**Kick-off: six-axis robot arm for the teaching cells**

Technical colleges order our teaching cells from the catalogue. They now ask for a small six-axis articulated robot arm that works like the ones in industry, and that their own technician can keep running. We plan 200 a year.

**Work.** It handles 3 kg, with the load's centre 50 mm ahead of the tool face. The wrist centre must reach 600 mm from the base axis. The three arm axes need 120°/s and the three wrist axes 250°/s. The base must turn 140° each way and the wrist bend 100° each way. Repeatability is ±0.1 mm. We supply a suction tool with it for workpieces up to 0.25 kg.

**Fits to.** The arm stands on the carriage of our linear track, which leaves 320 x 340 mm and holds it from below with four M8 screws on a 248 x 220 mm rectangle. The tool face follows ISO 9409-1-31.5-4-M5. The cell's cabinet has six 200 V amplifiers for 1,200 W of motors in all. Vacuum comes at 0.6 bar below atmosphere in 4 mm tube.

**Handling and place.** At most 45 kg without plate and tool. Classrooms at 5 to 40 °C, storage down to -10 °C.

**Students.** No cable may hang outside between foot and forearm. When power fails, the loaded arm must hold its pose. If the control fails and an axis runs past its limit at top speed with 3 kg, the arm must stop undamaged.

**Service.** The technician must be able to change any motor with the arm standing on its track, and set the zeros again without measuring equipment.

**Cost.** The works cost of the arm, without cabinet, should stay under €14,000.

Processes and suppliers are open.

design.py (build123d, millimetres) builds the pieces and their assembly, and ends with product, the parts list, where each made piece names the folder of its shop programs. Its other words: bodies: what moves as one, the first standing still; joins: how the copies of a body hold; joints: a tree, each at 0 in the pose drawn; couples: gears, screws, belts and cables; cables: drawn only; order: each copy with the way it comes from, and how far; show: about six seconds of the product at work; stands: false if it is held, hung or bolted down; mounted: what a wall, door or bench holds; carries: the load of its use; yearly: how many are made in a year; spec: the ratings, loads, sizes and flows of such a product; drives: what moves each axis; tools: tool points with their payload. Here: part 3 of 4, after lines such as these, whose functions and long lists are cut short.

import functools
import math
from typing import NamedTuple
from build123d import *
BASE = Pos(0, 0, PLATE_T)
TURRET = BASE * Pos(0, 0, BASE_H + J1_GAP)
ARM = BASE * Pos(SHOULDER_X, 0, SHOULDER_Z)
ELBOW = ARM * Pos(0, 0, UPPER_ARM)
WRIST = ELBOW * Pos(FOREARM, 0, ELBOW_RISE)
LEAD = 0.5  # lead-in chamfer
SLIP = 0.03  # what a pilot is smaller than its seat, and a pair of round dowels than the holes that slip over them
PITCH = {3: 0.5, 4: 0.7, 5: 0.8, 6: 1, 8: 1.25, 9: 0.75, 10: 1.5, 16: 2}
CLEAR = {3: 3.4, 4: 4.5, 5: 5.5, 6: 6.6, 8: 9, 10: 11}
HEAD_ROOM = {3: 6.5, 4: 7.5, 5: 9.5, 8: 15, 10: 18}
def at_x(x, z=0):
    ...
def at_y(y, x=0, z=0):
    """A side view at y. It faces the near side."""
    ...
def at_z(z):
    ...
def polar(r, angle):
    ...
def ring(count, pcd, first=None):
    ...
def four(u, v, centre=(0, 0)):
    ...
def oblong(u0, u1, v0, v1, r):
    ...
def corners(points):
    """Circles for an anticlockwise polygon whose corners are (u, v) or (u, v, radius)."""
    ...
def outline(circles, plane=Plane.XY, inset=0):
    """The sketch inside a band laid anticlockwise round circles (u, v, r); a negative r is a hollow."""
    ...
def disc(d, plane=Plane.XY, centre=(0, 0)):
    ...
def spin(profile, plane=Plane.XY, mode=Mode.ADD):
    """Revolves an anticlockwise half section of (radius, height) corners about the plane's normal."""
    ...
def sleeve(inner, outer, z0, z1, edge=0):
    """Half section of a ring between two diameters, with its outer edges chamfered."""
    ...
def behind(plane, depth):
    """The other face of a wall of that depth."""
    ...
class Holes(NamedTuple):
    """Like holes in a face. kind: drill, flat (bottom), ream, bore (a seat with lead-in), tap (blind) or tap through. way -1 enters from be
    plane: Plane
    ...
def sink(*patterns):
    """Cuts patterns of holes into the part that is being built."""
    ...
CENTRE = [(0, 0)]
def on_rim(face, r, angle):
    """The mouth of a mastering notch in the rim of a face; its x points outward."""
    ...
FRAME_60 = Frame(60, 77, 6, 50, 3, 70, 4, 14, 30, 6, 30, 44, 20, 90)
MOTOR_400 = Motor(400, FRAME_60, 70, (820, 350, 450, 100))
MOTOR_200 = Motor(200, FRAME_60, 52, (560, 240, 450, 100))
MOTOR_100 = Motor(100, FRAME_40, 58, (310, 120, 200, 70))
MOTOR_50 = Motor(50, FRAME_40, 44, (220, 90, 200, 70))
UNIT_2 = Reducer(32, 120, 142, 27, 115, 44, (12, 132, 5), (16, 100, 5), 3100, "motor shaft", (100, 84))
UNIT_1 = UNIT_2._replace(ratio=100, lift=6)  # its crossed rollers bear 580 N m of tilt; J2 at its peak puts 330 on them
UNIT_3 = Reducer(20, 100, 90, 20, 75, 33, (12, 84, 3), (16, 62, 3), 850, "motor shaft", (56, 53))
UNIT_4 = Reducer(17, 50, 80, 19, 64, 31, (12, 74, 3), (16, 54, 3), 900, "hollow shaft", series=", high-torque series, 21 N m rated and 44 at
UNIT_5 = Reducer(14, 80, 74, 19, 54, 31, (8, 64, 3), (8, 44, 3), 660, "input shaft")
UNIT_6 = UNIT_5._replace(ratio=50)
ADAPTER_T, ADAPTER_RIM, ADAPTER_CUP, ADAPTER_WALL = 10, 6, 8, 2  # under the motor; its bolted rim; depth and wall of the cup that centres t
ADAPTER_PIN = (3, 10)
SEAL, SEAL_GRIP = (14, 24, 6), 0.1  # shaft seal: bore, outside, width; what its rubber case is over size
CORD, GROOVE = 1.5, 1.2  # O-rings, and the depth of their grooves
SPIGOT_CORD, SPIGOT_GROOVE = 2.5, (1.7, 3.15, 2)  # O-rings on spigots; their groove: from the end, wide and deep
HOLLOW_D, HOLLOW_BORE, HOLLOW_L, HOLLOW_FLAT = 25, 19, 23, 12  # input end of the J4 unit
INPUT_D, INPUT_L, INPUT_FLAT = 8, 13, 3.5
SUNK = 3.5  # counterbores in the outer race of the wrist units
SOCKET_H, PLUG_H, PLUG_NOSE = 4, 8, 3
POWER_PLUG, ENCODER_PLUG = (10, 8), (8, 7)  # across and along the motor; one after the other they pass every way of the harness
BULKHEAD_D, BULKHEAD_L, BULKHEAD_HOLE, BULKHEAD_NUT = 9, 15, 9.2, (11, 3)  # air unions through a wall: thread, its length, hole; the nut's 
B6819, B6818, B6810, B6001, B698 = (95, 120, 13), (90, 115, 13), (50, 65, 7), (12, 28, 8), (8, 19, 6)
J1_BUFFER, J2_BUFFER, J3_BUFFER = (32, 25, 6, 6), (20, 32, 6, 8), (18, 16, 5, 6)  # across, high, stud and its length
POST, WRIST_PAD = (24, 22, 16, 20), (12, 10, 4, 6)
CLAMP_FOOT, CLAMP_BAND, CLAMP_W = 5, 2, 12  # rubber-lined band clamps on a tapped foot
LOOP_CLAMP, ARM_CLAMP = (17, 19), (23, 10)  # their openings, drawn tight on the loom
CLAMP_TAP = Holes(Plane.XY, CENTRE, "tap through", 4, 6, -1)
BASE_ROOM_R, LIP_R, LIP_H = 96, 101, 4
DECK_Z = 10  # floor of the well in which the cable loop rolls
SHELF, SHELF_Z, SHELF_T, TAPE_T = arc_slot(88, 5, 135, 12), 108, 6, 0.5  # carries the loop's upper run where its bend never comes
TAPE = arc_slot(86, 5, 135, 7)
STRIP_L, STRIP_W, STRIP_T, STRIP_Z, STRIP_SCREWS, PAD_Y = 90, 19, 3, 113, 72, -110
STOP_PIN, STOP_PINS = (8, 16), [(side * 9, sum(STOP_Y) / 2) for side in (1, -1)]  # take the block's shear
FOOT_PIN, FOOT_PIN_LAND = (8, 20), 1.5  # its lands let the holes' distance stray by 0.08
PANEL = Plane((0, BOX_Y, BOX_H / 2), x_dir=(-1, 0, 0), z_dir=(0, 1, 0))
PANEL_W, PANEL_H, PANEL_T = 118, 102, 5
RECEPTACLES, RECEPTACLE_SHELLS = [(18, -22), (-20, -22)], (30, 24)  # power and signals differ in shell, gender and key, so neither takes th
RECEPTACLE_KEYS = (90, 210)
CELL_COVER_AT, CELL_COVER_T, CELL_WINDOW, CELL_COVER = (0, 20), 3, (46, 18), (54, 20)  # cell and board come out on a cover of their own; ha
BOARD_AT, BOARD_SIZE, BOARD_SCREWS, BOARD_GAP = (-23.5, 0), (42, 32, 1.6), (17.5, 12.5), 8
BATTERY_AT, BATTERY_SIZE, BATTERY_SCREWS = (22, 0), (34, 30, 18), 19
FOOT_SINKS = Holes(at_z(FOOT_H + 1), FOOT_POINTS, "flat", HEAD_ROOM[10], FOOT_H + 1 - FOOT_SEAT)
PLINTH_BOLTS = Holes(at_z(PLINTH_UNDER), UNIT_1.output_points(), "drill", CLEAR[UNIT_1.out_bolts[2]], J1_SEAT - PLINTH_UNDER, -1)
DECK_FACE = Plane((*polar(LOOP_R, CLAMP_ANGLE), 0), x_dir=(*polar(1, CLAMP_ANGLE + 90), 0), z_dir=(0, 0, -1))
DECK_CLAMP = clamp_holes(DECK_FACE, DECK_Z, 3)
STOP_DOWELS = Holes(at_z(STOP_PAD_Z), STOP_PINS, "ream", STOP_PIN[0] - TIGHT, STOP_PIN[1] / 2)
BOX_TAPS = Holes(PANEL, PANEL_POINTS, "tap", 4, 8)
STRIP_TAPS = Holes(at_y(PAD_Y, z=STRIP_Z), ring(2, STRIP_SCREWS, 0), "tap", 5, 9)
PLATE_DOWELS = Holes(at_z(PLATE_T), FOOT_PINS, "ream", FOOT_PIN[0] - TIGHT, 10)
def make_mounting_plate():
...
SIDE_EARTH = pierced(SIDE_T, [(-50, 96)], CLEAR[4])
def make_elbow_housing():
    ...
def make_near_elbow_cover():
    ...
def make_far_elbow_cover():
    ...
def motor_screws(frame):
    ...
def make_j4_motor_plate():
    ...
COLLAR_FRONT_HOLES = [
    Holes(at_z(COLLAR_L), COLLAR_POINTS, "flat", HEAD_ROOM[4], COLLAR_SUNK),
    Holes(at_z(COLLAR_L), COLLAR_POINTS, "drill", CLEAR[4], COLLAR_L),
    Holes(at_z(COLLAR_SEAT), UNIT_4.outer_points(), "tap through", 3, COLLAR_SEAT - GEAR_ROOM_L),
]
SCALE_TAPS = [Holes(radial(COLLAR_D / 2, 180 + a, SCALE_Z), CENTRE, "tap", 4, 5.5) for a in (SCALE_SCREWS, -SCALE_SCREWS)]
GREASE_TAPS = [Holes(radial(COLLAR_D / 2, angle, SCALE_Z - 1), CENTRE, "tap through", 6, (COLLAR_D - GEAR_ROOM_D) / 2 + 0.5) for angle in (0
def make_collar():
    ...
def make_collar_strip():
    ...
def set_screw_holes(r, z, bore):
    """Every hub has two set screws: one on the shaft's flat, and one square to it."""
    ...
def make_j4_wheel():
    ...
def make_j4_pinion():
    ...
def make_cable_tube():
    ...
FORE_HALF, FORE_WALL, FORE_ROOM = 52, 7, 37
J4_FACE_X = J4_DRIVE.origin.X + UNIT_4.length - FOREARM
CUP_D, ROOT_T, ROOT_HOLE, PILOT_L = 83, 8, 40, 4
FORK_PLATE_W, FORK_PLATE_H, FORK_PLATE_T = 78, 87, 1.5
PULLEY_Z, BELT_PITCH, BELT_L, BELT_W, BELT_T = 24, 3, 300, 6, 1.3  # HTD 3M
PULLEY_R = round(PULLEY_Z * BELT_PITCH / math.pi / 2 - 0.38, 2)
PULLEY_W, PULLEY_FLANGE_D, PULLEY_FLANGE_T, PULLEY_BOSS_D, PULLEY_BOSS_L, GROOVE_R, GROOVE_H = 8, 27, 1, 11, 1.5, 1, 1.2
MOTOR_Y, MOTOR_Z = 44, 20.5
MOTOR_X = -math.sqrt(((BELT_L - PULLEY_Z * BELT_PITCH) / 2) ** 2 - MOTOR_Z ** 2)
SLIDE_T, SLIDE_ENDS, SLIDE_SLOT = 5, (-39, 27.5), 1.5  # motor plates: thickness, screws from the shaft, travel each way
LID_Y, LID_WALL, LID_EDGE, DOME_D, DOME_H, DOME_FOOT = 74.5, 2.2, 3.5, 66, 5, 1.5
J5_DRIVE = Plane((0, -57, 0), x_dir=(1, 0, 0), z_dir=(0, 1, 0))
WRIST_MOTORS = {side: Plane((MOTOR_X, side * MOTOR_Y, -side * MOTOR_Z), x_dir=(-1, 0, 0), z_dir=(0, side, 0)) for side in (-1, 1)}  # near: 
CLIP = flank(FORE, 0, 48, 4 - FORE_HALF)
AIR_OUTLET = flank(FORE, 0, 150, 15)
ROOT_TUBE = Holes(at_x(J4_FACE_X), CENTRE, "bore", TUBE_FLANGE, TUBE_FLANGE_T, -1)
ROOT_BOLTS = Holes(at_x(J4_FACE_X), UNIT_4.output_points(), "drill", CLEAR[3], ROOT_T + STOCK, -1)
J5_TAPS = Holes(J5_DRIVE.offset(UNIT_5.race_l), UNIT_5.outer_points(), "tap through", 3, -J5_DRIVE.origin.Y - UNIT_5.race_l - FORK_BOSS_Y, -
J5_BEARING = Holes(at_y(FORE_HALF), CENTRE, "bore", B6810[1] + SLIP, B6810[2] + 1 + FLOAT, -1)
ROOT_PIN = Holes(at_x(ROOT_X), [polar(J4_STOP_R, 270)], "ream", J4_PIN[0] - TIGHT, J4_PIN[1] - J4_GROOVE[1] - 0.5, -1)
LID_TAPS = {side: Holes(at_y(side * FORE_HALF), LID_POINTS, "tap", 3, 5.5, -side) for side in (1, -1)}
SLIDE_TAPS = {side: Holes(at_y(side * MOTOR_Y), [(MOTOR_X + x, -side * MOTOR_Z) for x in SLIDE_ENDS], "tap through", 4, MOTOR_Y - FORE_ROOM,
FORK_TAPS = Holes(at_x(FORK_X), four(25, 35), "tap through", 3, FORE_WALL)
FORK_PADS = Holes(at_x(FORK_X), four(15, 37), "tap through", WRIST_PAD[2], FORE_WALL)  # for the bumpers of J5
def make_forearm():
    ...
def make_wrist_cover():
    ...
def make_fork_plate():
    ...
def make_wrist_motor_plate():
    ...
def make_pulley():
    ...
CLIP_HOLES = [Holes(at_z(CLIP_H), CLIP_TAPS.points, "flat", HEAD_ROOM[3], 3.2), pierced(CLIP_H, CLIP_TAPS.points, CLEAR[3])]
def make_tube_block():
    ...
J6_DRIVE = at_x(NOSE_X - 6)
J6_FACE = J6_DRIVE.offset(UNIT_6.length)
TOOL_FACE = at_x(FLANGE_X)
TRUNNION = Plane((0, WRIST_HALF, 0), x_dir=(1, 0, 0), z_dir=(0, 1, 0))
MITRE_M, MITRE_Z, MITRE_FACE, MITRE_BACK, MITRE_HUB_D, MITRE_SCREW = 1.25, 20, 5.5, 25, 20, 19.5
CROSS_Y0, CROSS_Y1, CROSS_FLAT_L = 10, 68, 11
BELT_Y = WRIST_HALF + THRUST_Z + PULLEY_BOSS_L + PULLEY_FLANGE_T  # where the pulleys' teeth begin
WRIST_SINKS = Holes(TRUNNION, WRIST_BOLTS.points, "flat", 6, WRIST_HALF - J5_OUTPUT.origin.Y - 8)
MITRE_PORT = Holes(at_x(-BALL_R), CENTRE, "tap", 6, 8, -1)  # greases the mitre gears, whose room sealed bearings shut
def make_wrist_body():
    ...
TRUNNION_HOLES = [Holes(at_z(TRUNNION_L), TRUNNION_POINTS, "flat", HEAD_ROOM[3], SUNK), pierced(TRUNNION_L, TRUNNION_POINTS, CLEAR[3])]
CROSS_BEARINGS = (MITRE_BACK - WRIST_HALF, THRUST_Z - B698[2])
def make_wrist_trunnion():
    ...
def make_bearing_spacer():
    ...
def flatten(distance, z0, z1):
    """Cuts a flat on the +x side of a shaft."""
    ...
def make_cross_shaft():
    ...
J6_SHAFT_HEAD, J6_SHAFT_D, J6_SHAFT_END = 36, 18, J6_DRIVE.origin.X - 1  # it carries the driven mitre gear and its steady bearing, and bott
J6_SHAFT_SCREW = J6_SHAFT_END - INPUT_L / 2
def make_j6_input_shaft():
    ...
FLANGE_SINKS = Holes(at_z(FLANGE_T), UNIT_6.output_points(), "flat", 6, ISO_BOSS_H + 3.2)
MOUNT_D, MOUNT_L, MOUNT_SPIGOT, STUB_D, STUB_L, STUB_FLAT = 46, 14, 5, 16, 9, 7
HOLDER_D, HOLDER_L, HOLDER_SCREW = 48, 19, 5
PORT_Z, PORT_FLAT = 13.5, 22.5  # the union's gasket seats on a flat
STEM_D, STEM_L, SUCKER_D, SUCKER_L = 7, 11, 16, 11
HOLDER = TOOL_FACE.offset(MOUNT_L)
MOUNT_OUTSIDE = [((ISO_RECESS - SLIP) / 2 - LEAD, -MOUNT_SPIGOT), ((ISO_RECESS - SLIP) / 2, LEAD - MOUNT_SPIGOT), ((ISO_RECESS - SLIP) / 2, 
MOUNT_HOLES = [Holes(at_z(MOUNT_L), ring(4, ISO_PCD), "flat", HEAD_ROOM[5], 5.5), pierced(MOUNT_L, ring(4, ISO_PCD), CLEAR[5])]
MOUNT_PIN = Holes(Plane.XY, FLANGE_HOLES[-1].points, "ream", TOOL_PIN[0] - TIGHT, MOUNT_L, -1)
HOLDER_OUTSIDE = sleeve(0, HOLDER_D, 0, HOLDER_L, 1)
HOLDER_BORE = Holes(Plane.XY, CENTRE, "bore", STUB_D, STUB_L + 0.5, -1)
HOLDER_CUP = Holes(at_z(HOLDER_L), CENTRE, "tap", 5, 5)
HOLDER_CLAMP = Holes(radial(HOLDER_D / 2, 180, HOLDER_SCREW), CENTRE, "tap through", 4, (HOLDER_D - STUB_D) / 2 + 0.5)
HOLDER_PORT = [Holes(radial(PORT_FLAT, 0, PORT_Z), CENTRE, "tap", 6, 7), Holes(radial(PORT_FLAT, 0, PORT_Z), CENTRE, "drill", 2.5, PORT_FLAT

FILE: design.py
def make_tool_adapter():
    with BuildPart() as part:
        spin([(0, -MOUNT_SPIGOT), *MOUNT_OUTSIDE, (0, MOUNT_L + STUB_L)])
        with Locations((-STUB_FLAT, 0, MOUNT_L + 1)):
            Box(3, STUB_D, STUB_L, align=(Align.MAX, Align.CENTER, Align.MIN), mode=Mode.SUBTRACT)
        sink(*MOUNT_HOLES, MOUNT_PIN)
    return part.part


def make_cup_holder():
    with BuildPart() as part:
        spin(HOLDER_OUTSIDE)
        flatten(PORT_FLAT, 0, HOLDER_L)
        sink(HOLDER_BORE, HOLDER_CUP, HOLDER_CLAMP, *HOLDER_PORT)
    return part.part


# ---------------------------------------------------------------- bought parts, to their catalogue sizes
CAP_HEAD = {3: (5.5, 2.5), 4: (7, 3), 5: (8.5, 4), 6: (10, 5), 8: (13, 6), 10: (16, 8)}  # across, key
DIAMOND_ANGLE = 30  # of a diamond pin's flats, from the line through its lands
BUTTON_HEAD = {3: (5.7, 1.65, 2), 4: (7.6, 2.2, 2.5), 5: (9.5, 2.75, 3), 6: (10.5, 3.3, 4)}  # across, high, key


def hexagon(flats, z):
    return at_z(z) * Face(Wire.make_polygon(ring(6, flats / math.cos(math.pi / 6))))


@functools.cache
def make_screw(standard, d, length):
    tip = min(0.12 * d, 0.6)
    with BuildPart() as part:
        if standard == "ISO4762":
            (across, key), top = CAP_HEAD[d], d
            head = [(across / 2, 0), (across / 2, 0.9 * d), (across / 2 - 0.1 * d, d)]
        elif standard == "ISO7380":
            across, top, key = BUTTON_HEAD[d]
            head = [(across / 2, 0), (across / 2, 0.15 * top), (0.45 * across, 0.4 * top), (0.24 * across, top)]
        else:
            top, key, head = 0, d / 2, []
        spin([(0, -length), (d / 2 - tip, -length), (d / 2, tip - length), (d / 2, 0), *head, (0, top)])
        extrude(hexagon(key, top), -0.55 * (top or d), mode=Mode.SUBTRACT)
    return part.part


@functools.cache
def make_turned(*profile):
    with BuildPart() as part:
        spin(list(profile))
    return part.part


def make_dowel(d, length):
    return make_turned(*sleeve(0, d, 0, length, 0.1 * d))


def make_diamond_pin(d, length, land, shank):
    """A round shank to press in, and a head that bears on two lands, at +y and -y."""
    r, end = (d - SLIP) / 2, 0.1 * d
    slope = math.tan(math.radians(DIAMOND_ANGLE))
    tip = math.sqrt(r * r - land * land / 4) + land / 2 / slope
    waist = tip * slope
    with BuildPart() as part:
        spin([(0, 0), (d / 2 - end, 0), (d / 2, end), (d / 2, shank), (r, shank), (r, length - end), (r - end, length), (0, length)])
        with BuildSketch(at_z(shank)):
            Circle(d)
            Polygon((waist, 0), (0, tip), (-waist, 0), (0, -tip), align=None, mode=Mode.SUBTRACT)
        extrude(amount=length - shank, mode=Mode.SUBTRACT)
    return part.part


def pin_pair(holes, frame=Pos()):
    """The places of a round dowel and of a diamond pin, whose lands lie square to the line between them."""
    (u0, v0), (u1, v1) = holes.points
    first, second = holes.seats(frame, -holes.depth)
    return first, second * Rot(0, 0, math.degrees(math.atan2(v1 - v0, u1 - u0)))


def make_bumper(across, high, stud, stud_l):
    return make_turned((0, -stud_l), (stud / 2, -stud_l), (stud / 2, 0), (across / 2, 0), (across / 2, high, min(high / 2, 2)), (0, high))


def make_bearing_ring(bearing, outer):
    bore, od, width = bearing
    r, middle = (11.5 if bearing is B698 else (bore + od) / 2 - 1.5) / 2, width / 2
    track = [(r, middle - 2), (r + 1.2, middle - 0.5), (r + 1.2, middle + 0.5), (r, middle + 2)]
    if outer:
        return make_turned(*sleeve(2 * r + 0.1, od, 0, width, 0.3), *[(u + 0.05, z) for u, z in track[::-1]])
    return make_turned((bore / 2, 0), (r, 0), *track, (r, width), (bore / 2, width))


def make_j4_buffer():
    """A block of urethane between two bonded steel ends, at its free length."""
    length, width, height = J4_BUFFER
    with BuildPart() as part:
        extrude(outline(oblong(-length / 2, length / 2, -width / 2, width / 2, 1.8)), height / 2, both=True)
        Box(J4_BUFFER_CORE[0], width, height, mode=Mode.SUBTRACT)
        Box(*J4_BUFFER_CORE)
    return part.part


def make_o_ring(bore, cord=CORD):
    with BuildPart() as part:
        Torus((bore + cord) / 2, cord / 2)
    return part.part


def groove(bore, z):
    """Cuts the groove of an O-ring, from z up."""
    spin(sleeve(bore - 0.4, bore + 2 * CORD + 0.8, z, z + GROOVE), mode=Mode.SUBTRACT)


def clamp_middle(opening):
    """How far the loom lies from the wall."""
    return CLAMP_FOOT + CLAMP_BAND + opening[1] / 2


@functools.cache
def make_clamp(opening):
    """The loom runs along x."""
    (w, h), section = opening, at_x(0, clamp_middle(opening))
    with BuildPart() as part:
        extrude(outline(oblong(-w / 2, w / 2, -h / 2, h / 2, 2), section, -CLAMP_BAND), CLAMP_W / 2, both=True)
        extrude(disc(CLAMP_W - 2), CLAMP_FOOT + 1)
        extrude(outline(oblong(-w / 2, w / 2, -h / 2, h / 2, 2), section), CLAMP_W, both=True, mode=Mode.SUBTRACT)
        sink(CLAMP_TAP)
    return part.part


def make_slide_tape():
    return make_flat(TAPE, TAPE_T)


# Leads, by their diameter. Motor: four cores and two for the brake, ETFE, of 0.5 mm2 (1.4 across) to J1 and J2, 0.35 (1.25) to J3, 0.25 (1.1) to J4 and 0.2 (1) to J5 and J6. Encoder: three screened pairs. Earth: 1.5 mm2.
LEADS = {"J1": 5.5, "J2": 5.5, "J3": 5, "J4": 4.5, "J5": 4, "J6": 4, **{f"E{k}": 4 for k in range(1, 7)}, "air": 4, "arm earth": 2.5, "elbow earth": 2.5}
WRIST_LANES = {lead: polar(4.5, angle) for lead, angle in (("air", 0), ("J5", 72), ("E6", 144), ("J6", 216), ("E5", 288))}  # in the J4 tube, from the top
GROMMET_L = 8


def make_grommet():
    """A split insert that grips the leads where they leave the J4 tube; it is drawn as squeezed."""
    with BuildPart() as part:
        spin(sleeve(0, ROOT_HOLE + SEAL_GRIP, 0, GROMMET_L, LEAD))
        sink(*[pierced(GROMMET_L, [lane], LEADS[lead]) for lead, lane in WRIST_LANES.items()])
    return part.part


@functools.cache
def make_spacer(d, length, flats, stud):
    with BuildPart() as part:
        extrude(hexagon(flats, 0), length)
        extrude(disc(d), -stud)
        extrude(disc(d, at_z(length)), -0.7 * length, mode=Mode.SUBTRACT)
    return part.part


def spacer_threads(d, length, stud):
    return [{"male": True, "d": d, "pitch": PITCH[d], "from": [0, 0, 0], "to": [0, 0, -stud]}, {"male": False, "d": d, "pitch": PITCH[d], "from": [0, 0, length], "to": [0, 0, 0.3 * length]}]


def stud_thread(d, length):
    return [{"male": True, "d": d, "pitch": PITCH[d], "from": [0, 0, 0], "to": [0, 0, -length]}]


def socket_frames(motor):
    """Mouths of the power and the encoder socket, in the motor's coordinates."""
    f = motor.frame
    return radial(f.side / 2 + SOCKET_H, 0, 14 - motor.stator_l), radial(f.encoder_d / 2 + SOCKET_H + 2, f.encoder_turn, -motor.stator_l - f.brake_l - 7)


def plug_nose(size, plane, grip=0):
    """A keyed outline: one corner is cut."""
    u, v = size[1] / 2 - 1, size[0] / 2 - 1
    return outline(corners([(-u, -v), (u, -v), (u, v - 1.5), (u - 1.5, v), (-u, v)]), plane, -grip)


def add_socket(size, mouth, depth):
    extrude(outline(oblong(-size[1] / 2, size[1] / 2, -size[0] / 2, size[0] / 2, 1), mouth), -depth)
    extrude(plug_nose(size, mouth), -PLUG_NOSE, mode=Mode.SUBTRACT)


@functools.cache
def make_plug(size):
    with BuildPart() as part:
        extrude(outline(oblong(-size[1] / 2, size[1] / 2, -size[0] / 2, size[0] / 2, 1.5)), PLUG_H)
        extrude(plug_nose(size, Plane.XY, SLIP / 2), -PLUG_NOSE)
    return part.part


@functools.cache
def make_stator(motor):
    """Case, winding and bearings. The mounting face is at z = 0 and the shaft points up."""
    f, length = motor.frame, motor.stator_l
    with BuildPart() as part:
        with BuildSketch():
            Rectangle(f.side, f.side)
            Circle(f.corner / 2, mode=Mode.INTERSECT)
        extrude(amount=-length)
        with BuildSketch(at_z(-f.flange)), PolarLocations(f.pcd / 2 + 3, 4, 45):
            SlotCenterToCenter(6, HEAD_ROOM[f.screw])
        extrude(amount=-length, mode=Mode.SUBTRACT)
        spin(sleeve(0, f.pilot - SLIP, 0, f.pilot_h))
        shaft, drum = f.shaft / 2 + 0.03, f.side / 4 + 0.4
        spin([(0, -length), (shaft, -length), (shaft, 7 - length), (drum, 7 - length), (drum, -10), (shaft, -10), (shaft, f.pilot_h), (0, f.pilot_h)], mode=Mode.SUBTRACT)
        sink(Holes(Plane.XY, motor_screws(f), "drill", CLEAR[f.screw], f.flange))
        add_socket(POWER_PLUG, socket_frames(motor)[0], SOCKET_H + 1)
    return part.part


@functools.cache
def make_rotor(motor):
    """Shaft, magnets, brake disc and code disc."""
    f, brake = motor.frame, -motor.stator_l - motor.frame.brake_l
    shaft, drum, lining, code = f.shaft / 2, f.side / 4, f.side / 2 - 7, f.encoder_d / 2 - 5
    with BuildPart() as part:
        spin([(0, brake - 8), (code, brake - 8), (code, brake - 7), (shaft, brake - 7), (shaft, -motor.stator_l - 6), (lining, -motor.stator_l - 6), (lining, -motor.stator_l - 3), (shaft, -motor.stator_l - 3),
              (shaft, 7.2 - motor.stator_l), (drum, 7.2 - motor.stator_l), (drum, -10.2), (shaft, -10.2), (shaft, f.shaft_l - LEAD), (shaft - LEAD, f.shaft_l), (0, f.shaft_l)])
        flatten(f.flat, ADAPTER_T + 1, f.shaft_l)
        if f is FRAME_60:
            sink(SHAFT_TAP)
    return part.part


SHAFT_TAP = Holes(at_z(FRAME_60.shaft_l), CENTRE, "tap", 5, 10)


def make_brake(motor):
    f, top = motor.frame, -motor.stator_l
    shaft, lining, r = f.shaft / 2 + 0.5, f.side / 2 - 6.5, f.side / 2 - 1
    return make_turned((shaft, top - f.brake_l), (r, top - f.brake_l, 1), (r, top), (shaft, top), (shaft, top - 2.8), (lining, top - 2.8), (lining, top - 6.2), (shaft, top - 6.2))


@functools.cache
def make_encoder(motor):
    f, top = motor.frame, -motor.stator_l - motor.frame.brake_l
    r, end = f.encoder_d / 2, top - f.encoder_l
    with BuildPart() as part:
        spin([(0, end), (r, end, 2), (r, top), (r - 3, top), (r - 3, top - 10), (0, top - 10)])
        add_socket(ENCODER_PLUG, socket_frames(motor)[1], SOCKET_H + 4)
    return part.part


def race_track(unit, play):
    """The vee in which the crossed rollers run, from the back to the front."""
    r, middle = unit.out_d / 2 + play, (unit.hat_t + unit.race_l) / 2
    return [(r, middle - 2.5), (r + 1.8, middle - 0.7), (r + 1.8, middle + 0.7), (r, middle + 2.5)]


def input_r(unit):
    return {"motor shaft": unit.pitch_r - 0.6, "hollow shaft": HOLLOW_D / 2 + 0.03, "input shaft": INPUT_D / 2 + 0.03}[unit.feed]


@functools.cache
def make_flexspline(unit):
    """The hat, with the input cover and its bearings where the unit has one. The back of the unit is at z = 0."""
    r, top, bore = unit.pitch_r, unit.length - 4, input_r(unit)
    with BuildPart() as part:
        spin(sleeve(2 * bore, 2 * unit.pilot_r, 0, unit.hat_t))
        spin(sleeve(2 * r - 1.2, 2 * r, unit.hat_t, top))
        if unit.o_rings:
            groove(unit.o_rings[0], 0)
            sink(pierced(unit.hat_t, unit.holding_taps().points, CLEAR[3]))
        sink(pierced(unit.hat_t, unit.outer_points(), CLEAR[unit.bolts[2]]))
        if unit is UNIT_5:
            sink(Holes(Plane.XY, unit.outer_points(), "flat", 6, SUNK, -1))
    return part.part


@functools.cache
def make_outer_race(unit):
    r, bore = unit.pilot_r, unit.out_d / 2 + 0.05
    with BuildPart() as part:
        spin([(bore, unit.hat_t), (r, unit.hat_t), (r, unit.race_l - LEAD), (r - LEAD, unit.race_l), (bore, unit.race_l), *race_track(unit, 0.05)[::-1]])
        sink(pierced(unit.race_l, unit.outer_points(), CLEAR[unit.bolts[2]]))
        if unit.o_rings:
            sink(unit.holding_taps())
        if unit is UNIT_6:
            sink(Holes(at_z(unit.race_l), unit.outer_points(), "flat", 6, SUNK))
    return part.part


def make_inner_race(unit):
    bore, r, back = unit.pitch_r + 1.5, unit.out_d / 2, unit.hat_t + 0.5
    return make_turned((bore, back), (r, back), *race_track(unit, 0), (r, unit.race_l), (bore, unit.race_l))


@functools.cache
def make_circular_spline(unit):
    bore, r, top = unit.pitch_r + 0.1, (unit.out_d - SLIP) / 2, unit.length
    lid = {"motor shaft": bore, "hollow shaft": input_r(unit), "input shaft": 0}[unit.feed]
    with BuildPart() as part:
        spin([(bore, unit.race_l), (r, unit.race_l), (r, top - LEAD), (r - LEAD, top), *([(lid, top), (lid, top - 3), (bore, top - 3)] if lid < bore else [(bore, top)])])
        if unit.o_rings:
            groove(unit.o_rings[1], top - GROOVE)
        sink(unit.output_holes())
    return part.part

@functools.cache
def make_wave_generator(unit):
    r, back, top = unit.pitch_r - 0.7, unit.race_l + 1, unit.length - 4
    with BuildPart() as part:
        if unit.feed == "motor shaft":
            hub, seat = 2 - unit.lift / 2, unit.shaft_end + 4
            spin([(0, hub), (12, hub), (12, back - 2), (r - 6, back - 2), (r - 6, back), (r, back), (r, top), (9, top), (9, seat), (0, seat)])
            with BuildSketch(at_z(hub)):
                Circle(FRAME_60.shaft / 2 + 0.01)
                with Locations((FRAME_60.flat + 0.01, 0)):
                    Rectangle(4, 20, align=(Align.MIN, Align.CENTER), mode=Mode.SUBTRACT)
            extrude(amount=unit.shaft_end - hub, mode=Mode.SUBTRACT)
            sink(pierced(seat, CENTRE, CLEAR[5]))
        elif unit.feed == "hollow shaft":
            spin(sleeve(HOLLOW_BORE, HOLLOW_D - 0.01, -HOLLOW_L, unit.length - 0.5))
            spin(sleeve(HOLLOW_BORE, 2 * r, back, top))
            flatten(HOLLOW_FLAT, -HOLLOW_L, -7)
        else:
            end = -INPUT_L
            spin([(0, end), (INPUT_D / 2 - LEAD, end), (INPUT_D / 2 - 0.005, end + LEAD), (INPUT_D / 2 - 0.005, back), (r, back), (r, top), (0, top)])
            flatten(INPUT_FLAT, end, end + INPUT_L - 2)
    return part.part


MITRE_TAPS = set_screw_holes(MITRE_HUB_D / 2, MITRE_SCREW, INPUT_D)


@functools.cache
def make_mitre_gear(turn):
    """The apex of its pitch cone is the origin."""
    pitch_r, k = MITRE_M * MITRE_Z / 2, math.sqrt(0.5)
    small = 1 - MITRE_FACE * k / pitch_r

    def on_back_cone(height, across=0):
        return Vector(pitch_r + k * height, across, pitch_r - k * height)

    root = on_back_cone(-1.25 * MITRE_M)
    tooth = [on_back_cone(h * MITRE_M, s * w * MITRE_M) for s in (1, -1) for h, w in ((-1.4, 0.95), (-0.6, 0.86), (0, 0.72), (0.5, 0.53), (0.95, 0.3))[::s]]
    with BuildPart() as part:
        spin([(INPUT_D / 2, root.Z * small), (root.X * small, root.Z * small), (root.X, root.Z), (MITRE_HUB_D / 2, root.Z + root.X - MITRE_HUB_D / 2), (MITRE_HUB_D / 2, MITRE_BACK - 2), (PULLEY_BOSS_D / 2, MITRE_BACK - 2), (PULLEY_BOSS_D / 2, MITRE_BACK), (INPUT_D / 2, MITRE_BACK)])
        one = Solid.make_loft([Wire.make_polygon([p * f for p in tooth]) for f in (small + 0.01, 0.99)], ruled=True)
        with PolarLocations(0, MITRE_Z, turn):
            add(one)
        sink(*MITRE_TAPS)
    return part.part


def make_belt():
    """In the coordinates of the near belt: x toward the wrist, y up."""
    loop = [(0, 0, PULLEY_R), (MOTOR_X, MOTOR_Z, PULLEY_R)]
    with BuildPart() as part:
        extrude(outline(loop, inset=-BELT_T), BELT_W, dir=(0, 0, 1))
        extrude(outline(loop), BELT_W, dir=(0, 0, 1), mode=Mode.SUBTRACT)
    return part.part


RECEPTACLE_T, RECEPTACLE_BACK = 2, 14


@functools.cache
def make_receptacle(shell, key, sockets=False):
    """36 poles: sockets in an insert, or pins round a longer one for the earth."""
    r = shell / 2
    with BuildPart() as part:
        extrude(outline(oblong(-r - 4.5, r + 4.5, -r - 4.5, r + 4.5, 3)), RECEPTACLE_T)
        spin([(0, -RECEPTACLE_BACK), (r - 2, -RECEPTACLE_BACK), (r, 2 - RECEPTACLE_BACK), (r, 16), (r - 2, 16), (r - 2, 5), (0, 5)])
        extrude(disc(shell - 7 if sockets else 1.6, at_z(5)), 8 if sockets else 10)
        extrude(outline(oblong(-1, 1, -1, 1, 0), on_rim(at_z(5), r - 2, key)), 10)
        with BuildSketch(at_z(5)), Locations(*[p for k in (1, 2, 3) for p in ring(6 * k, (shell - 10) * k / 3)]):
            Circle(0.5 if sockets else 0.8)
        extrude(amount=8, mode=Mode.SUBTRACT if sockets else Mode.ADD)
        sink(pierced(RECEPTACLE_T, four(r, r), CLEAR[3]))
    return part.part


UNION_D, UNION_STUD, UNION_L, TUBE_IN = 6, 6, 11, 7


def make_air_union(d, stud, flats, elbow=False):
    """Push-in fitting for tube of 4; a bulkhead union takes a tube at each end. The elbow's mouth faces -x."""
    with BuildPart() as part:
        extrude(hexagon(flats, 0), 4)
        spin([(0, -stud), (d / 2, -stud), (d / 2, 1), (4.2, 2), (4.2, UNION_L, 1), (0, UNION_L)])
        if elbow:
            spin(sleeve(0, 7, -5, 0), at_x(0, 7))
            spin(sleeve(0, 4, -5, 0), at_x(0, 7), Mode.SUBTRACT)
        spin(sleeve(0, 4, -stud, 8 if elbow else UNION_L), mode=Mode.SUBTRACT)
    return part.part


def make_nut(d, flats, high):
    with BuildPart() as part:
        extrude(hexagon(flats, 0), high)
        sink(pierced(high, CENTRE, d))
    return part.part


def make_battery():
    w, d, h = BATTERY_SIZE
    with BuildPart() as part:
        extrude(outline(oblong(-w / 2, w / 2, -d / 2, d / 2, 4)), h)
        extrude(outline([(0, s * BATTERY_SCREWS, 4) for s in (1, -1)]), 3)
        sink(pierced(3, ring(2, 2 * BATTERY_SCREWS), CLEAR[3]))
    return part.part


LUG_T, LUG_L, LOCK_WASHER_T = 0.8, 15, 0.5


def make_earth_lug():
    """Ring terminal; its crimp barrel points along y."""
    with BuildPart() as part:
        extrude(outline([(0, 0, 4), (0, LUG_L - 7, 2)]), LUG_T)
        spin(sleeve(0, 4, -LUG_L, 6.5 - LUG_L), at_y(0, z=2))
        sink(pierced(LUG_T, CENTRE, 4.3))
    return part.part


def make_cup_stem():
    r = STEM_D / 2
    return make_turned((1, -4), (2.5, -4), (2.5, 0), (r + 1, 0), (r + 1, 2), (r, 2), (r, STEM_L), (r - 1, STEM_L), (r - 1, STEM_L + 4), (1, STEM_L + 4))


def make_suction_cup():
    r, top = SUCKER_D / 2, STEM_L + SUCKER_L
    return make_turned((STEM_D / 2 - 1, STEM_L), (r - 2.5, STEM_L, 1), (r - 2, STEM_L + 4), (r, top - 3, 3), (r, top), (r - 0.8, top), (STEM_D / 2 - 1, STEM_L + 5))


# ---------------------------------------------------------------- where the drives stand
def placed(frame, plane):
    return frame * plane.location


FLIP = Rot(180, 0, 0)
UNITS = {"J1": UNIT_1, "J2": UNIT_2, "J3": UNIT_3, "J4": UNIT_4, "J5": UNIT_5, "J6": UNIT_6}
MOTORS = {"J1": MOTOR_400, "J2": MOTOR_400, "J3": MOTOR_200, "J4": MOTOR_100, "J5": MOTOR_50, "J6": MOTOR_50}
UNIT_AT = {"J1": placed(TURRET, J1_DRIVE), "J2": placed(TURRET, J2_DRIVE), "J3": placed(ELBOW, J3_DRIVE), "J4": placed(ELBOW, J4_DRIVE), "J5": placed(WRIST, J5_DRIVE), "J6": placed(WRIST, J6_DRIVE)}
DIRECT = ("J1", "J2", "J3")
MOTOR_AT = {**{j: UNIT_AT[j] * Pos(0, 0, -ADAPTER_T - UNITS[j].lift) for j in DIRECT}, "J4": placed(ELBOW, J4_MOTOR), "J5": placed(WRIST, WRIST_MOTORS[-1]), "J6": placed(WRIST, WRIST_MOTORS[1])}
SOCKET_AT = {j: [placed(MOTOR_AT[j], mouth) for mouth in socket_frames(MOTORS[j])] for j in MOTORS}
PANEL_AT, HATCH_AT, J4_PLATE_AT, COLLAR_AT = placed(BASE, PANEL), placed(TURRET, HATCH), placed(ELBOW, J4), placed(ELBOW, COLLAR)
SIDE_AT = {-1: placed(ELBOW, at_y(-ELBOW_HALF)), 1: placed(ELBOW, at_y(ELBOW_HALF + SIDE_T))}
WHEEL_AT, PINION_PLACE = COLLAR_AT * Pos(0, 0, 1), MOTOR_AT["J4"] * Pos(0, 0, J4_PLATE_T + 1)
TRUNNION_AT, FLANGE_AT, MOUNT_AT, HOLDER_AT = [placed(WRIST, plane) for plane in (TRUNNION, J6_FACE, TOOL_FACE, HOLDER)]
OUTWARD = {side: WRIST * Plane((0, 0, 0), x_dir=(1, 0, 0), z_dir=(0, side, 0)).location for side in (-1, 1)}  # along J5, toward each blue cover
PULLEY_AT = [*[MOTOR_AT[j] * Pos(0, 0, BELT_Y + PULLEY_W - MOTOR_Y) * FLIP for j in ("J5", "J6")], *[OUTWARD[side] * Pos(0, 0, BELT_Y) for side in (-1, 1)]]
MITRE_AT = [OUTWARD[1], placed(WRIST, at_x(0))]
CELL_COVER_PLACE = PANEL_AT * Pos(*CELL_COVER_AT, PANEL_T)
BOARD_PLACE = CELL_COVER_PLACE * Pos(*BOARD_AT, -BOARD_GAP) * FLIP
BATTERY_PLACE = CELL_COVER_PLACE * Pos(*BATTERY_AT) * FLIP * Rot(0, 0, 90)
LOOP_CLAMPS = [placed(BASE, behind(DECK_FACE, DECK_Z)), placed(TURRET, behind(FLOOR_FACE, FLOOR_Z - LIP_H))]
ARM_CLAMPS = [placed(TURRET, behind(WALL_FACE, TURRET_WALL)), placed(ARM, behind(TRAY_FACE, TRAY_Y - CHEEK_IN)), placed(ELBOW, behind(FRONT_FACE, FRONT_WALL))]
BEARING_AT = {"J2": J2_BEARING.seats(TURRET, -B6819[2])[0], "J3": J3_BEARING.seats(ELBOW, -B6818[2])[0], "J5": J5_BEARING.seats(WRIST, -B6810[2] - 1)[0], "J6": MITRE_AT[1] * Pos(0, 0, J6_SHAFT_HEAD - B6001[2])}
EARTH_PLACES = [EARTH_TAP.seats(PANEL_AT)[0], ARM_EARTH.seats(ARM)[0], SIDE_EARTH.seats(SIDE_AT[1])[0] * Rot(0, 0, -90)]
LUG_AT = [place * Pos(0, 0, LOCK_WASHER_T) for place in EARTH_PLACES]
CLIP_AT, INLET_AT, OUTLET_AT, PORT_AT = placed(WRIST, CLIP), UNION_HOLE.seats(PANEL_AT)[0], placed(WRIST, AIR_OUTLET), HOLDER_PORT[0].seats(HOLDER_AT)[0]
GROMMET_AT = placed(WRIST, at_x(J4_FACE_X + TUBE_FLANGE_T)) * Rot(0, 0, 90)
BACK_RING_AT = {j: UNIT_AT[j] * Pos(0, 0, GROOVE - CORD / 2) for j in DIRECT}
FACE_RING_AT = {j: UNIT_AT[j] * Pos(0, 0, UNITS[j].length - GROOVE + CORD / 2) for j in DIRECT}
BAR_AT, CAP_AT = placed(TURRET, BAR), [seat * FLIP for seat in CAP_SEATS.seats(ARM, SPACER_L)]
IN_GROOVE = Pos(0, 0, -SPIGOT_GROOVE[0] - SPIGOT_GROOVE[1] / 2)  # from the end of a spigot
PLATE_RING, CAP_RING = [seat - 2 * SPIGOT_GROOVE[2] for seat in (J1_PLATE_SPIGOT, CAP_SPIGOT)]
J2_BUFFER_AT = BAR_BUFFER_TAPS.seats(BAR_AT) + [tap.seats(ARM)[0] for tap in HEEL_TAPS.values()]
FOOT_PIN_AT, COLLAR_PIN_AT = pin_pair(PLATE_DOWELS), pin_pair(FRONT_DOWELS, ELBOW)
J3_BUFFER_AT = [tap.seats(ARM)[0] for taps in HORN_TAPS.values() for tap in taps]


def outer_screws(joint):
    unit = UNITS[joint]
    return Holes(at_z(unit.race_l - (SUNK if joint == "J6" else 0)), unit.outer_points(), "drill", 0, 0).seats(UNIT_AT[joint])


def flange_screws(*joints):
    return [seat for j in joints for seat in Holes(at_z(-MOTORS[j].frame.flange), motor_screws(MOTORS[j].frame), "drill", 0, 0, -1).seats(MOTOR_AT[j])]


def holding_screws(*joints):
    return [seat for j in joints for seat in adapter_holes(UNITS[j])[2].seats(UNIT_AT[j], -adapter_holes(UNITS[j])[2].depth)]


def grub(frame, z, flat=INPUT_FLAT, shaft=INPUT_D):
    return [placed(frame, radial(r + GRUB_L, angle, z)) for r, angle in ((flat, 0), (shaft / 2, 90))]


CAP, BUTTON, GRUB, GRUB_L = "ISO4762", "ISO7380", "ISO4026", 5
SCREWS = {  # standard, thread, length, body, places; all are high-tensile, and thread-locked but for those of the covers and the earth
    "Foot screw": (CAP, 10, 30, "base", FOOT_SINKS.seats(BASE, -FOOT_SINKS.depth)),
    "Strip screw": (BUTTON, 5, 10, "base", STRIP_TAPS.seats(BASE, STRIP_T)),
    "Panel screw": (BUTTON, 4, 12, "base", BOX_TAPS.seats(BASE, PANEL_T)),
    "Receptacle screw": (CAP, 3, 6, "base", RECEPTACLE_TAPS.seats(PANEL_AT, RECEPTACLE_T)),
    "Board screw": (CAP, 3, 6, "base", BOARD_TAPS.seats(CELL_COVER_PLACE, BOARD_GAP + BOARD_SIZE[2])),
    "Battery screw": (CAP, 3, 6, "base", BATTERY_TAPS.seats(CELL_COVER_PLACE, 3)),
    "Battery cover screw": (BUTTON, 3, 8, "base", CELL_COVER_HOLES.seats(CELL_COVER_PLACE)),
    "Stop screw": (CAP, 8, 20, "base", STOP_HOLES[0].seats(BASE, -STOP_HOLES[0].depth)),
    "Earth screw": (CAP, 4, 6, "base", [LUG_AT[0] * Pos(0, 0, LUG_T)]),
    "Base clamp screw": (BUTTON, 4, 12, "base", DECK_CLAMP[1].seats(BASE, -DECK_CLAMP[1].depth)),
    "J1 output screw": (CAP, 5, 20, "base", PLINTH_BOLTS.seats(BASE)),
    "J1 unit screw": (CAP, 5, 45, "turret", outer_screws("J1")),
    "J1 holding screw": (CAP, 3, 12, "turret", holding_screws("J1")),
    "J1 motor screw": (CAP, 4, 12, "turret", flange_screws("J1")),
    "J1 plate screw": (CAP, 4, 12, "turret", J1_PLATE_HOLES[1].seats(MOTOR_AT["J1"])),
    "J1 shaft screw": (CAP, 5, 12, "J1 rotor", [UNIT_AT["J1"] * Pos(0, 0, UNIT_1.shaft_end + 4)]),
    "Turret clamp screw": (BUTTON, 4, 12, "turret", FLOOR_CLAMP[0].seats(TURRET) + WALL_CLAMP[0].seats(TURRET)),
    "Buffer bar screw": (CAP, 8, 30, "turret", BAR_HOLES[0].seats(BAR_AT, -BAR_HOLES[0].depth)),
    "Turret cover screw": (BUTTON, 4, 16, "turret", HATCH_TAPS.seats(TURRET, HATCH_T)),
    "Index screw": (BUTTON, 3, 5, "turret", INDEX_TAP.seats(TURRET)),
    "J2 unit screw": (CAP, 5, 45, "turret", outer_screws("J2")),
    "J2 holding screw": (CAP, 3, 12, "turret", holding_screws("J2")),
    "J2 motor screw": (CAP, 4, 12, "turret", flange_screws("J2")),
    "J2 shaft screw": (CAP, 5, 12, "J2 rotor", [UNIT_AT["J2"] * Pos(0, 0, UNIT_2.shaft_end + 4)]),
    "J2 output screw": (CAP, 5, 25, "upper arm", ARM_BOLTS[0].seats(ARM)),
    "J3 output screw": (CAP, 3, 20, "upper arm", ARM_BOLTS[1].seats(ARM)),
    "Reducer cap screw": (CAP, 4, 12, "upper arm", CAP_TAPS.seats(ARM, CAP_T)),
    "Web screw": (CAP, 8, 90, "upper arm", WEB_SINKS.seats(ARM, -WEB_SINKS.depth)),
    "Arm clamp screw": (BUTTON, 4, 10, "upper arm", TRAY_CLAMP[1].seats(ARM, -TRAY_CLAMP[1].depth)),
    "Arm earth screw": (CAP, 4, 8, "upper arm", [LUG_AT[1] * Pos(0, 0, LUG_T)]),
    "Near cover screw": (BUTTON, 6, 10, "upper arm", COVER_HOLES[-1].seats(ARM)),
    "Far cover screw": (BUTTON, 6, 10, "upper arm", COVER_HOLES[1].seats(ARM)),
    "J3 unit screw": (CAP, 3, 35, "elbow", outer_screws("J3")),
    "J3 holding screw": (CAP, 3, 12, "elbow", holding_screws("J3")),
    "J3 motor screw": (CAP, 4, 12, "elbow", flange_screws("J3")),
    "J3 shaft screw": (CAP, 5, 12, "J3 rotor", [UNIT_AT["J3"] * Pos(0, 0, UNIT_3.shaft_end + 4)]),
    "Near elbow screw": (BUTTON, 4, 8, "elbow", SIDE_TAPS[-1].seats(ELBOW, SIDE_T)),
    "Far elbow screw": (BUTTON, 4, 8, "elbow", SIDE_TAPS[1].seats(ELBOW, SIDE_T)),
    "Elbow clamp screw": (BUTTON, 4, 12, "elbow", FRONT_CLAMP[1].seats(ELBOW, -FRONT_CLAMP[1].depth)),
    "Eye plug": (GRUB, 10, 10, "elbow", EYE_TAP.seats(ELBOW, -1)),
    "J4 grease plug": (GRUB, 6, 8, "elbow", [tap.seats(COLLAR_AT, -0.5)[0] for tap in GREASE_TAPS]),
    "Wrist grease plug": (GRUB, 6, 6, "wrist", MITRE_PORT.seats(WRIST, -0.5)),
    "Elbow earth screw": (BUTTON, 4, 8, "elbow", [EARTH_PLACES[2] * FLIP * Pos(0, 0, SIDE_T)]),
    "J4 motor screw": (CAP, 4, 10, "elbow", flange_screws("J4")),
    "Collar screw": (CAP, 4, 30, "elbow", COLLAR_FRONT_HOLES[0].seats(COLLAR_AT, -COLLAR_SUNK)),
    "Collar strip screw": (BUTTON, 4, 6, "elbow", [tap.seats(COLLAR_AT, SCALE_T)[0] for tap in SCALE_TAPS]),
    "J4 unit screw": (CAP, 3, 25, "elbow", outer_screws("J4")),
    "Pinion set screw": (GRUB, 3, GRUB_L, "J4 rotor", grub(PINION_PLACE, GEAR_W + GEAR_HUB / 2)),
    "Wheel set screw": (GRUB, 3, GRUB_L, "J4 input", grub(WHEEL_AT, GEAR_W + GEAR_HUB / 2, HOLLOW_FLAT, HOLLOW_D)),
    "J4 output screw": (CAP, 3, 12, "forearm", Holes(at_x(J4_FACE_X + ROOT_T), ROOT_BOLTS.points, "drill", 0, 0).seats(WRIST)),
    "Fork plate screw": (BUTTON, 3, 8, "forearm", FORK_TAPS.seats(WRIST, FORK_PLATE_T)),
    "J5 unit screw": (CAP, 3, 20, "forearm", J5_TAPS.seats(WRIST, UNIT_5.race_l - SUNK)),
    "J5 motor screw": (CAP, 4, 10, "forearm", flange_screws("J5")),
    "J6 motor screw": (CAP, 4, 10, "forearm", flange_screws("J6")),
    "J5 plate screw": (BUTTON, 4, 12, "forearm", SLIDE_TAPS[-1].seats(WRIST, SLIDE_T)),
    "J6 plate screw": (BUTTON, 4, 12, "forearm", SLIDE_TAPS[1].seats(WRIST, SLIDE_T)),
    "Near wrist cover screw": (CAP, 3, 6, "forearm", LID_TAPS[-1].seats(WRIST, LID_WALL)),
    "Far wrist cover screw": (CAP, 3, 6, "forearm", LID_TAPS[1].seats(WRIST, LID_WALL)),
    "Tube block screw": (CAP, 3, 14, "forearm", CLIP_HOLES[0].seats(CLIP_AT, -CLIP_HOLES[0].depth)),
    "J5 motor pulley screw": (GRUB, 3, GRUB_L, "J5 rotor", grub(PULLEY_AT[0], PULLEY_W / 2)),
    "J6 motor pulley screw": (GRUB, 3, GRUB_L, "J6 rotor", grub(PULLEY_AT[1], PULLEY_W / 2)),
    "J5 input pulley screw": (GRUB, 3, GRUB_L, "J5 input", grub(PULLEY_AT[2], PULLEY_W / 2)),
    "Cross pulley screw": (GRUB, 3, GRUB_L, "cross shaft", grub(PULLEY_AT[3], PULLEY_W / 2)),
    "Cross gear screw": (GRUB, 3, GRUB_L, "cross shaft", grub(MITRE_AT[0], MITRE_SCREW)),
    "J6 gear screw": (GRUB, 3, GRUB_L, "J6 input", grub(MITRE_AT[1], MITRE_SCREW)),
    "J6 shaft screw": (GRUB, 3, GRUB_L, "J6 input", grub(MITRE_AT[1], J6_SHAFT_SCREW)),
    "J5 output screw": (CAP, 3, 12, "wrist", WRIST_SINKS.seats(WRIST, -WRIST_SINKS.depth)),
    "Trunnion screw": (CAP, 3, 30, "wrist", TRUNNION_HOLES[0].seats(TRUNNION_AT, -SUNK)),
    "J6 unit screw": (CAP, 3, 20, "wrist", outer_screws("J6")),
    "J6 output screw": (CAP, 3, 8, "flange", FLANGE_SINKS.seats(FLANGE_AT, -FLANGE_SINKS.depth)),
    "Tool screw": (CAP, 5, 16, "flange", MOUNT_HOLES[0].seats(MOUNT_AT, -MOUNT_HOLES[0].depth)),
    "Holder set screw": (GRUB, 4, 16, "flange", HOLDER_CLAMP.seats(HOLDER_AT, STUB_FLAT + 16 - HOLDER_D / 2)),
}


def screws(name):
    standard, d, length, _, places = SCREWS[name]
    return [place * make_screw(standard, d, length) for place in places]


if __name__ == "__main__":
    assembly = Compound(children=[
        Pos() * make_mounting_plate(),  # Mounting plate-1
        FOOT_PIN_AT[0] * make_dowel(*FOOT_PIN),  # Foot dowel-1
        FOOT_PIN_AT[1] * make_diamond_pin(*FOOT_PIN, FOOT_PIN_LAND, PLATE_DOWELS.depth),  # Foot diamond pin-1
        BASE * make_base(),  # Base-1
        BASE * make_rating_plate(),  # Rating plate-1
        placed(BASE, STRIP_TAPS.plane) * make_index_strip(),  # Index strip-1
        PANEL_AT * make_connector_panel(),  # Connector panel-1
        PANEL_AT * Pos(*RECEPTACLES[0], PANEL_T) * make_receptacle(RECEPTACLE_SHELLS[0], RECEPTACLE_KEYS[0]),  # Power receptacle-1
        PANEL_AT * Pos(*RECEPTACLES[1], PANEL_T) * make_receptacle(RECEPTACLE_SHELLS[1], RECEPTACLE_KEYS[1], sockets=True),  # Signal receptacle-1
        INLET_AT * make_air_union(BULKHEAD_D, BULKHEAD_L, BULKHEAD_NUT[0]),  # Air inlet-1
        *[place * Pos(0, 0, -wall) * FLIP * make_nut(BULKHEAD_D, *BULKHEAD_NUT) for place, wall in ((INLET_AT, PANEL_T), (OUTLET_AT, FORE_WALL))],  # Bulkhead nut
        CELL_COVER_PLACE * make_battery_cover(),  # Battery cover-1
        *[seat * make_spacer(3, BOARD_GAP, 5.5, CELL_COVER_T) for seat in BOARD_TAPS.seats(CELL_COVER_PLACE)],  # Board spacer
        BOARD_PLACE * make_battery_board(),  # Battery board-1
        BATTERY_PLACE * make_battery(),  # Battery-1
        *[place * make_turned(*sleeve(4.3, 8, 0, LOCK_WASHER_T)) for place in EARTH_PLACES],  # Earth lock washer
        *[place * make_earth_lug() for place in LUG_AT],  # Earth lug
        LUG_AT[2] * Pos(0, 0, LUG_T) * make_nut(4, 7, 3.2),  # Earth nut-1
        *[place * make_clamp(LOOP_CLAMP) for place in LOOP_CLAMPS],  # Cable clamp
        *[place * make_clamp(ARM_CLAMP) for place in ARM_CLAMPS],  # Arm cable clamp
        BASE * Pos(0, 0, SHELF_Z) * make_slide_tape(),  # Slide tape-1
        BASE * make_stop_block(),  # Stop block-1
        *[seat * make_dowel(*STOP_PIN) for seat in STOP_DOWELS.seats(BASE, -STOP_DOWELS.depth)],  # Stop dowel

        *[tap.seats(BASE)[0] * make_bumper(*J1_BUFFER) for tap in BUFFER_TAPS],  # Stop buffer
        TURRET * make_turret(),  # Turret-1
        POST_TAP.seats(TURRET)[0] * make_bumper(*POST),  # Bumper post-1
        BAR_AT * make_buffer_bar(),  # Buffer bar-1
        *[place * make_bumper(*J2_BUFFER) for place in J2_BUFFER_AT],  # J2 buffer
        HATCH_AT * make_turret_cover(),  # Turret cover-1
        *[adapter_holes(UNITS[j])[-1].seats(UNIT_AT[j], -ADAPTER_RIM)[0] * make_dowel(*ADAPTER_PIN) for j in DIRECT],  # Adapter dowel
        UNIT_AT["J1"] * make_j1_adapter(),  # J1 adapter-1
        MOTOR_AT["J1"] * make_j1_motor_plate(),  # J1 motor plate-1
        MOTOR_AT["J1"] * Pos(0, 0, J1_PLATE_T) * IN_GROOVE * make_o_ring(PLATE_RING, SPIGOT_CORD),  # J1 plate O-ring-1
        BACK_RING_AT["J1"] * make_o_ring(UNIT_1.o_rings[0]),  # J1 O-ring-1
        FACE_RING_AT["J1"] * make_o_ring(UNIT_1.o_rings[1]),  # J1 output O-ring-1
        UNIT_AT["J2"] * make_j2_adapter(),  # J2 adapter-1
        BACK_RING_AT["J2"] * make_o_ring(UNIT_2.o_rings[0]),  # J2 O-ring-1
        FACE_RING_AT["J2"] * make_o_ring(UNIT_2.o_rings[1]),  # J2 output O-ring-1
        UNIT_AT["J3"] * make_j3_adapter(),  # J3 adapter-1
        BACK_RING_AT["J3"] * make_o_ring(UNIT_3.o_rings[0]),  # J3 O-ring-1
        FACE_RING_AT["J3"] * make_o_ring(UNIT_3.o_rings[1]),  # J3 output O-ring-1
        *[MOTOR_AT[j] * Pos(0, 0, ADAPTER_T) * make_turned(*sleeve(SEAL[0], SEAL[1] + SEAL_GRIP, -SEAL[2] - 0.2, -0.2, 0.4)) for j in DIRECT],  # Shaft seal
        MOTOR_AT["J1"] * make_stator(MOTORS["J1"]),  # J1 stator-1
        MOTOR_AT["J1"] * make_rotor(MOTORS["J1"]),  # J1 rotor-1
        MOTOR_AT["J1"] * make_brake(MOTORS["J1"]),  # J1 brake-1
        MOTOR_AT["J1"] * make_encoder(MOTORS["J1"]),  # J1 encoder-1
        UNIT_AT["J1"] * make_flexspline(UNIT_1),  # J1 flexspline-1
        UNIT_AT["J1"] * make_outer_race(UNIT_1),  # J1 outer race-1
        UNIT_AT["J1"] * make_inner_race(UNIT_1),  # J1 inner race-1
        UNIT_AT["J1"] * make_circular_spline(UNIT_1),  # J1 circular spline-1
        UNIT_AT["J1"] * make_wave_generator(UNIT_1),  # J1 wave generator-1
        MOTOR_AT["J2"] * make_stator(MOTORS["J2"]),  # J2 stator-1
        MOTOR_AT["J2"] * make_rotor(MOTORS["J2"]),  # J2 rotor-1
        MOTOR_AT["J2"] * make_brake(MOTORS["J2"]),  # J2 brake-1
        MOTOR_AT["J2"] * make_encoder(MOTORS["J2"]),  # J2 encoder-1
        UNIT_AT["J2"] * make_flexspline(UNIT_2),  # J2 flexspline-1
        UNIT_AT["J2"] * make_outer_race(UNIT_2),  # J2 outer race-1
        UNIT_AT["J2"] * make_inner_race(UNIT_2),  # J2 inner race-1
        UNIT_AT["J2"] * make_circular_spline(UNIT_2),  # J2 circular spline-1
        UNIT_AT["J2"] * make_wave_generator(UNIT_2),  # J2 wave generator-1
        MOTOR_AT["J3"] * make_stator(MOTORS["J3"]),  # J3 stator-1
        MOTOR_AT["J3"] * make_rotor(MOTORS["J3"]),  # J3 rotor-1
        MOTOR_AT["J3"] * make_brake(MOTORS["J3"]),  # J3 brake-1
        MOTOR_AT["J3"] * make_encoder(MOTORS["J3"]),  # J3 encoder-1
        UNIT_AT["J3"] * make_flexspline(UNIT_3),  # J3 flexspline-1
        UNIT_AT["J3"] * make_outer_race(UNIT_3),  # J3 outer race-1
        UNIT_AT["J3"] * make_inner_race(UNIT_3),  # J3 inner race-1
        UNIT_AT["J3"] * make_circular_spline(UNIT_3),  # J3 circular spline-1
        UNIT_AT["J3"] * make_wave_generator(UNIT_3),  # J3 wave generator-1
        MOTOR_AT["J4"] * make_stator(MOTORS["J4"]),  # J4 stator-1
        MOTOR_AT["J4"] * make_rotor(MOTORS["J4"]),  # J4 rotor-1
        MOTOR_AT["J4"] * make_brake(MOTORS["J4"]),  # J4 brake-1
        MOTOR_AT["J4"] * make_encoder(MOTORS["J4"]),  # J4 encoder-1
        UNIT_AT["J4"] * make_flexspline(UNIT_4),  # J4 flexspline-1
        UNIT_AT["J4"] * make_outer_race(UNIT_4),  # J4 outer race-1
        UNIT_AT["J4"] * make_inner_race(UNIT_4),  # J4 inner race-1
        UNIT_AT["J4"] * make_circular_spline(UNIT_4),  # J4 circular spline-1
        UNIT_AT["J4"] * make_wave_generator(UNIT_4),  # J4 wave generator-1
        MOTOR_AT["J5"] * make_stator(MOTORS["J5"]),  # J5 stator-1
        MOTOR_AT["J5"] * make_rotor(MOTORS["J5"]),  # J5 rotor-1
        MOTOR_AT["J5"] * make_brake(MOTORS["J5"]),  # J5 brake-1
        MOTOR_AT["J5"] * make_encoder(MOTORS["J5"]),  # J5 encoder-1
        UNIT_AT["J5"] * make_flexspline(UNIT_5),  # J5 flexspline-1
        UNIT_AT["J5"] * make_outer_race(UNIT_5),  # J5 outer race-1
        UNIT_AT["J5"] * make_inner_race(UNIT_5),  # J5 inner race-1
        UNIT_AT["J5"] * make_circular_spline(UNIT_5),  # J5 circular spline-1
        UNIT_AT["J5"] * make_wave_generator(UNIT_5),  # J5 wave generator-1
        MOTOR_AT["J6"] * make_stator(MOTORS["J6"]),  # J6 stator-1
        MOTOR_AT["J6"] * make_rotor(MOTORS["J6"]),  # J6 rotor-1
        MOTOR_AT["J6"] * make_brake(MOTORS["J6"]),  # J6 brake-1
        MOTOR_AT["J6"] * make_encoder(MOTORS["J6"]),  # J6 encoder-1
        UNIT_AT["J6"] * make_flexspline(UNIT_6),  # J6 flexspline-1
        UNIT_AT["J6"] * make_outer_race(UNIT_6),  # J6 outer race-1
        UNIT_AT["J6"] * make_inner_race(UNIT_6),  # J6 inner race-1
        UNIT_AT["J6"] * make_circular_spline(UNIT_6),  # J6 circular spline-1
        UNIT_AT["J6"] * make_wave_generator(UNIT_6),  # J6 wave generator-1
        *[power * make_plug(POWER_PLUG) for power, _ in SOCKET_AT.values()],  # Power plug
        *[encoder * make_plug(ENCODER_PLUG) for _, encoder in SOCKET_AT.values()],  # Encoder plug
        BEARING_AT["J2"] * make_bearing_ring(B6819, True),  # J2 bearing outer ring-1
        BEARING_AT["J2"] * make_bearing_ring(B6819, False),  # J2 bearing inner ring-1
        BEARING_AT["J3"] * make_bearing_ring(B6818, True),  # J3 bearing outer ring-1
        BEARING_AT["J3"] * make_bearing_ring(B6818, False),  # J3 bearing inner ring-1
        BEARING_AT["J5"] * make_bearing_ring(B6810, True),  # J5 bearing outer ring-1
        BEARING_AT["J5"] * make_bearing_ring(B6810, False),  # J5 bearing inner ring-1
        ARM * make_upper_arm(),  # Upper arm-1
        ARM * make_support_arm(),  # Support arm-1
        LINER_SEATS[0].seats(ARM)[0] * make_j2_liner(),  # J2 liner-1
        LINER_SEATS[1].seats(ARM)[0] * make_j3_liner(),  # J3 liner-1
        *[seat * make_dowel(6, 18) for seat in WEB_DOWELS[-1].seats(ARM, -WEB_DOWELS[-1].depth)],  # Web dowel
        *[place * make_bumper(*J3_BUFFER) for place in J3_BUFFER_AT],  # Bumper pad
        *[place * make_reducer_cap() for place in CAP_AT],  # Reducer cap
        *[place * Pos(0, 0, CAP_END) * IN_GROOVE * make_o_ring(CAP_RING, SPIGOT_CORD) for place in CAP_AT],  # Cap O-ring
        *[seat * make_spacer(6, SPACER_L, 10, 8) for seat in FAR_SPACERS.seats(ARM)],  # Cover spacer
        ARM * make_near_arm_cover(),  # Near arm cover-1
        ARM * make_far_arm_cover(),  # Far arm cover-1
        ELBOW * make_elbow_housing(),  # Elbow housing-1
        SIDE_AT[-1] * make_near_elbow_cover(),  # Near elbow cover-1
        SIDE_AT[1] * make_far_elbow_cover(),  # Far elbow cover-1
        J4_PLATE_AT * make_j4_motor_plate(),  # J4 motor plate-1
        J4_PLATE_AT * make_turned(*sleeve(TUBE_SEAL[0], TUBE_SEAL[1] + SEAL_GRIP, J4_PLATE_T - TUBE_SEAL[2], J4_PLATE_T, 0.3)),  # Tube seal-1
        COLLAR_PIN_AT[0] * make_dowel(*COLLAR_PIN),  # Collar dowel-1
        COLLAR_PIN_AT[1] * make_diamond_pin(*COLLAR_PIN, COLLAR_PIN_LAND, FRONT_DOWELS.depth),  # Collar diamond pin-1
        COLLAR_AT * make_collar(),  # Collar-1
        COLLAR_AT * make_collar_strip(),  # Collar strip-1
        COLLAR_AT * Pos(0, J4_BUFFER_R, COLLAR_L - J4_BUFFER[2] / 2) * make_j4_buffer(),  # J4 buffer-1
        PINION_PLACE * make_j4_pinion(),  # J4 pinion-1
        WHEEL_AT * make_j4_wheel(),  # J4 wheel-1
        WRIST * make_forearm(),  # Forearm-1
        ROOT_TUBE.seats(WRIST, -TUBE_FLANGE_T)[0] * make_cable_tube(),  # Cable tube-1
        ROOT_PIN.seats(WRIST, -ROOT_PIN.depth)[0] * make_dowel(*J4_PIN),  # J4 stop pin-1
        GROMMET_AT * make_grommet(),  # Wrist grommet-1
        *[seat * make_bumper(*WRIST_PAD) for seat in FORK_PADS.seats(WRIST, FORK_PLATE_T)],  # Wrist pad
        placed(WRIST, FORK_TAPS.plane) * make_fork_plate(),  # Fork plate-1
        *[MOTOR_AT[j] * make_wrist_motor_plate() for j in ("J5", "J6")],  # Wrist motor plate
        *[place * make_pulley() for place in PULLEY_AT],  # Pulley
        *[OUTWARD[side] * Pos(0, 0, BELT_Y + 1) * make_belt() for side in (-1, 1)],  # Belt
        *[OUTWARD[side] * Pos(0, 0, FORE_HALF) * make_wrist_cover() for side in (-1, 1)],  # Wrist cover
        CLIP_AT * make_tube_block(),  # Tube block-1
        OUTLET_AT * make_air_union(BULKHEAD_D, BULKHEAD_L, BULKHEAD_NUT[0], elbow=True),  # Air elbow-1
        WRIST * make_wrist_body(),  # Wrist body-1
        TRUNNION_AT * make_wrist_trunnion(),  # Wrist trunnion-1
        *[TRUNNION_AT * Pos(0, 0, z) * make_bearing_ring(B698, True) for z in CROSS_BEARINGS],  # Cross bearing outer ring
        *[TRUNNION_AT * Pos(0, 0, z) * make_bearing_ring(B698, False) for z in CROSS_BEARINGS],  # Cross bearing inner ring
        TRUNNION_AT * Pos(0, 0, CROSS_BEARINGS[0] + B698[2]) * make_bearing_spacer(),  # Bearing spacer-1
        OUTWARD[1] * Pos(0, 0, CROSS_Y0) * make_cross_shaft(),  # Cross shaft-1
        MITRE_AT[0] * make_mitre_gear(0),  # Driving mitre gear-1
        MITRE_AT[1] * make_mitre_gear(180 / MITRE_Z),  # Driven mitre gear-1
        MITRE_AT[1] * make_j6_input_shaft(),  # J6 input shaft-1
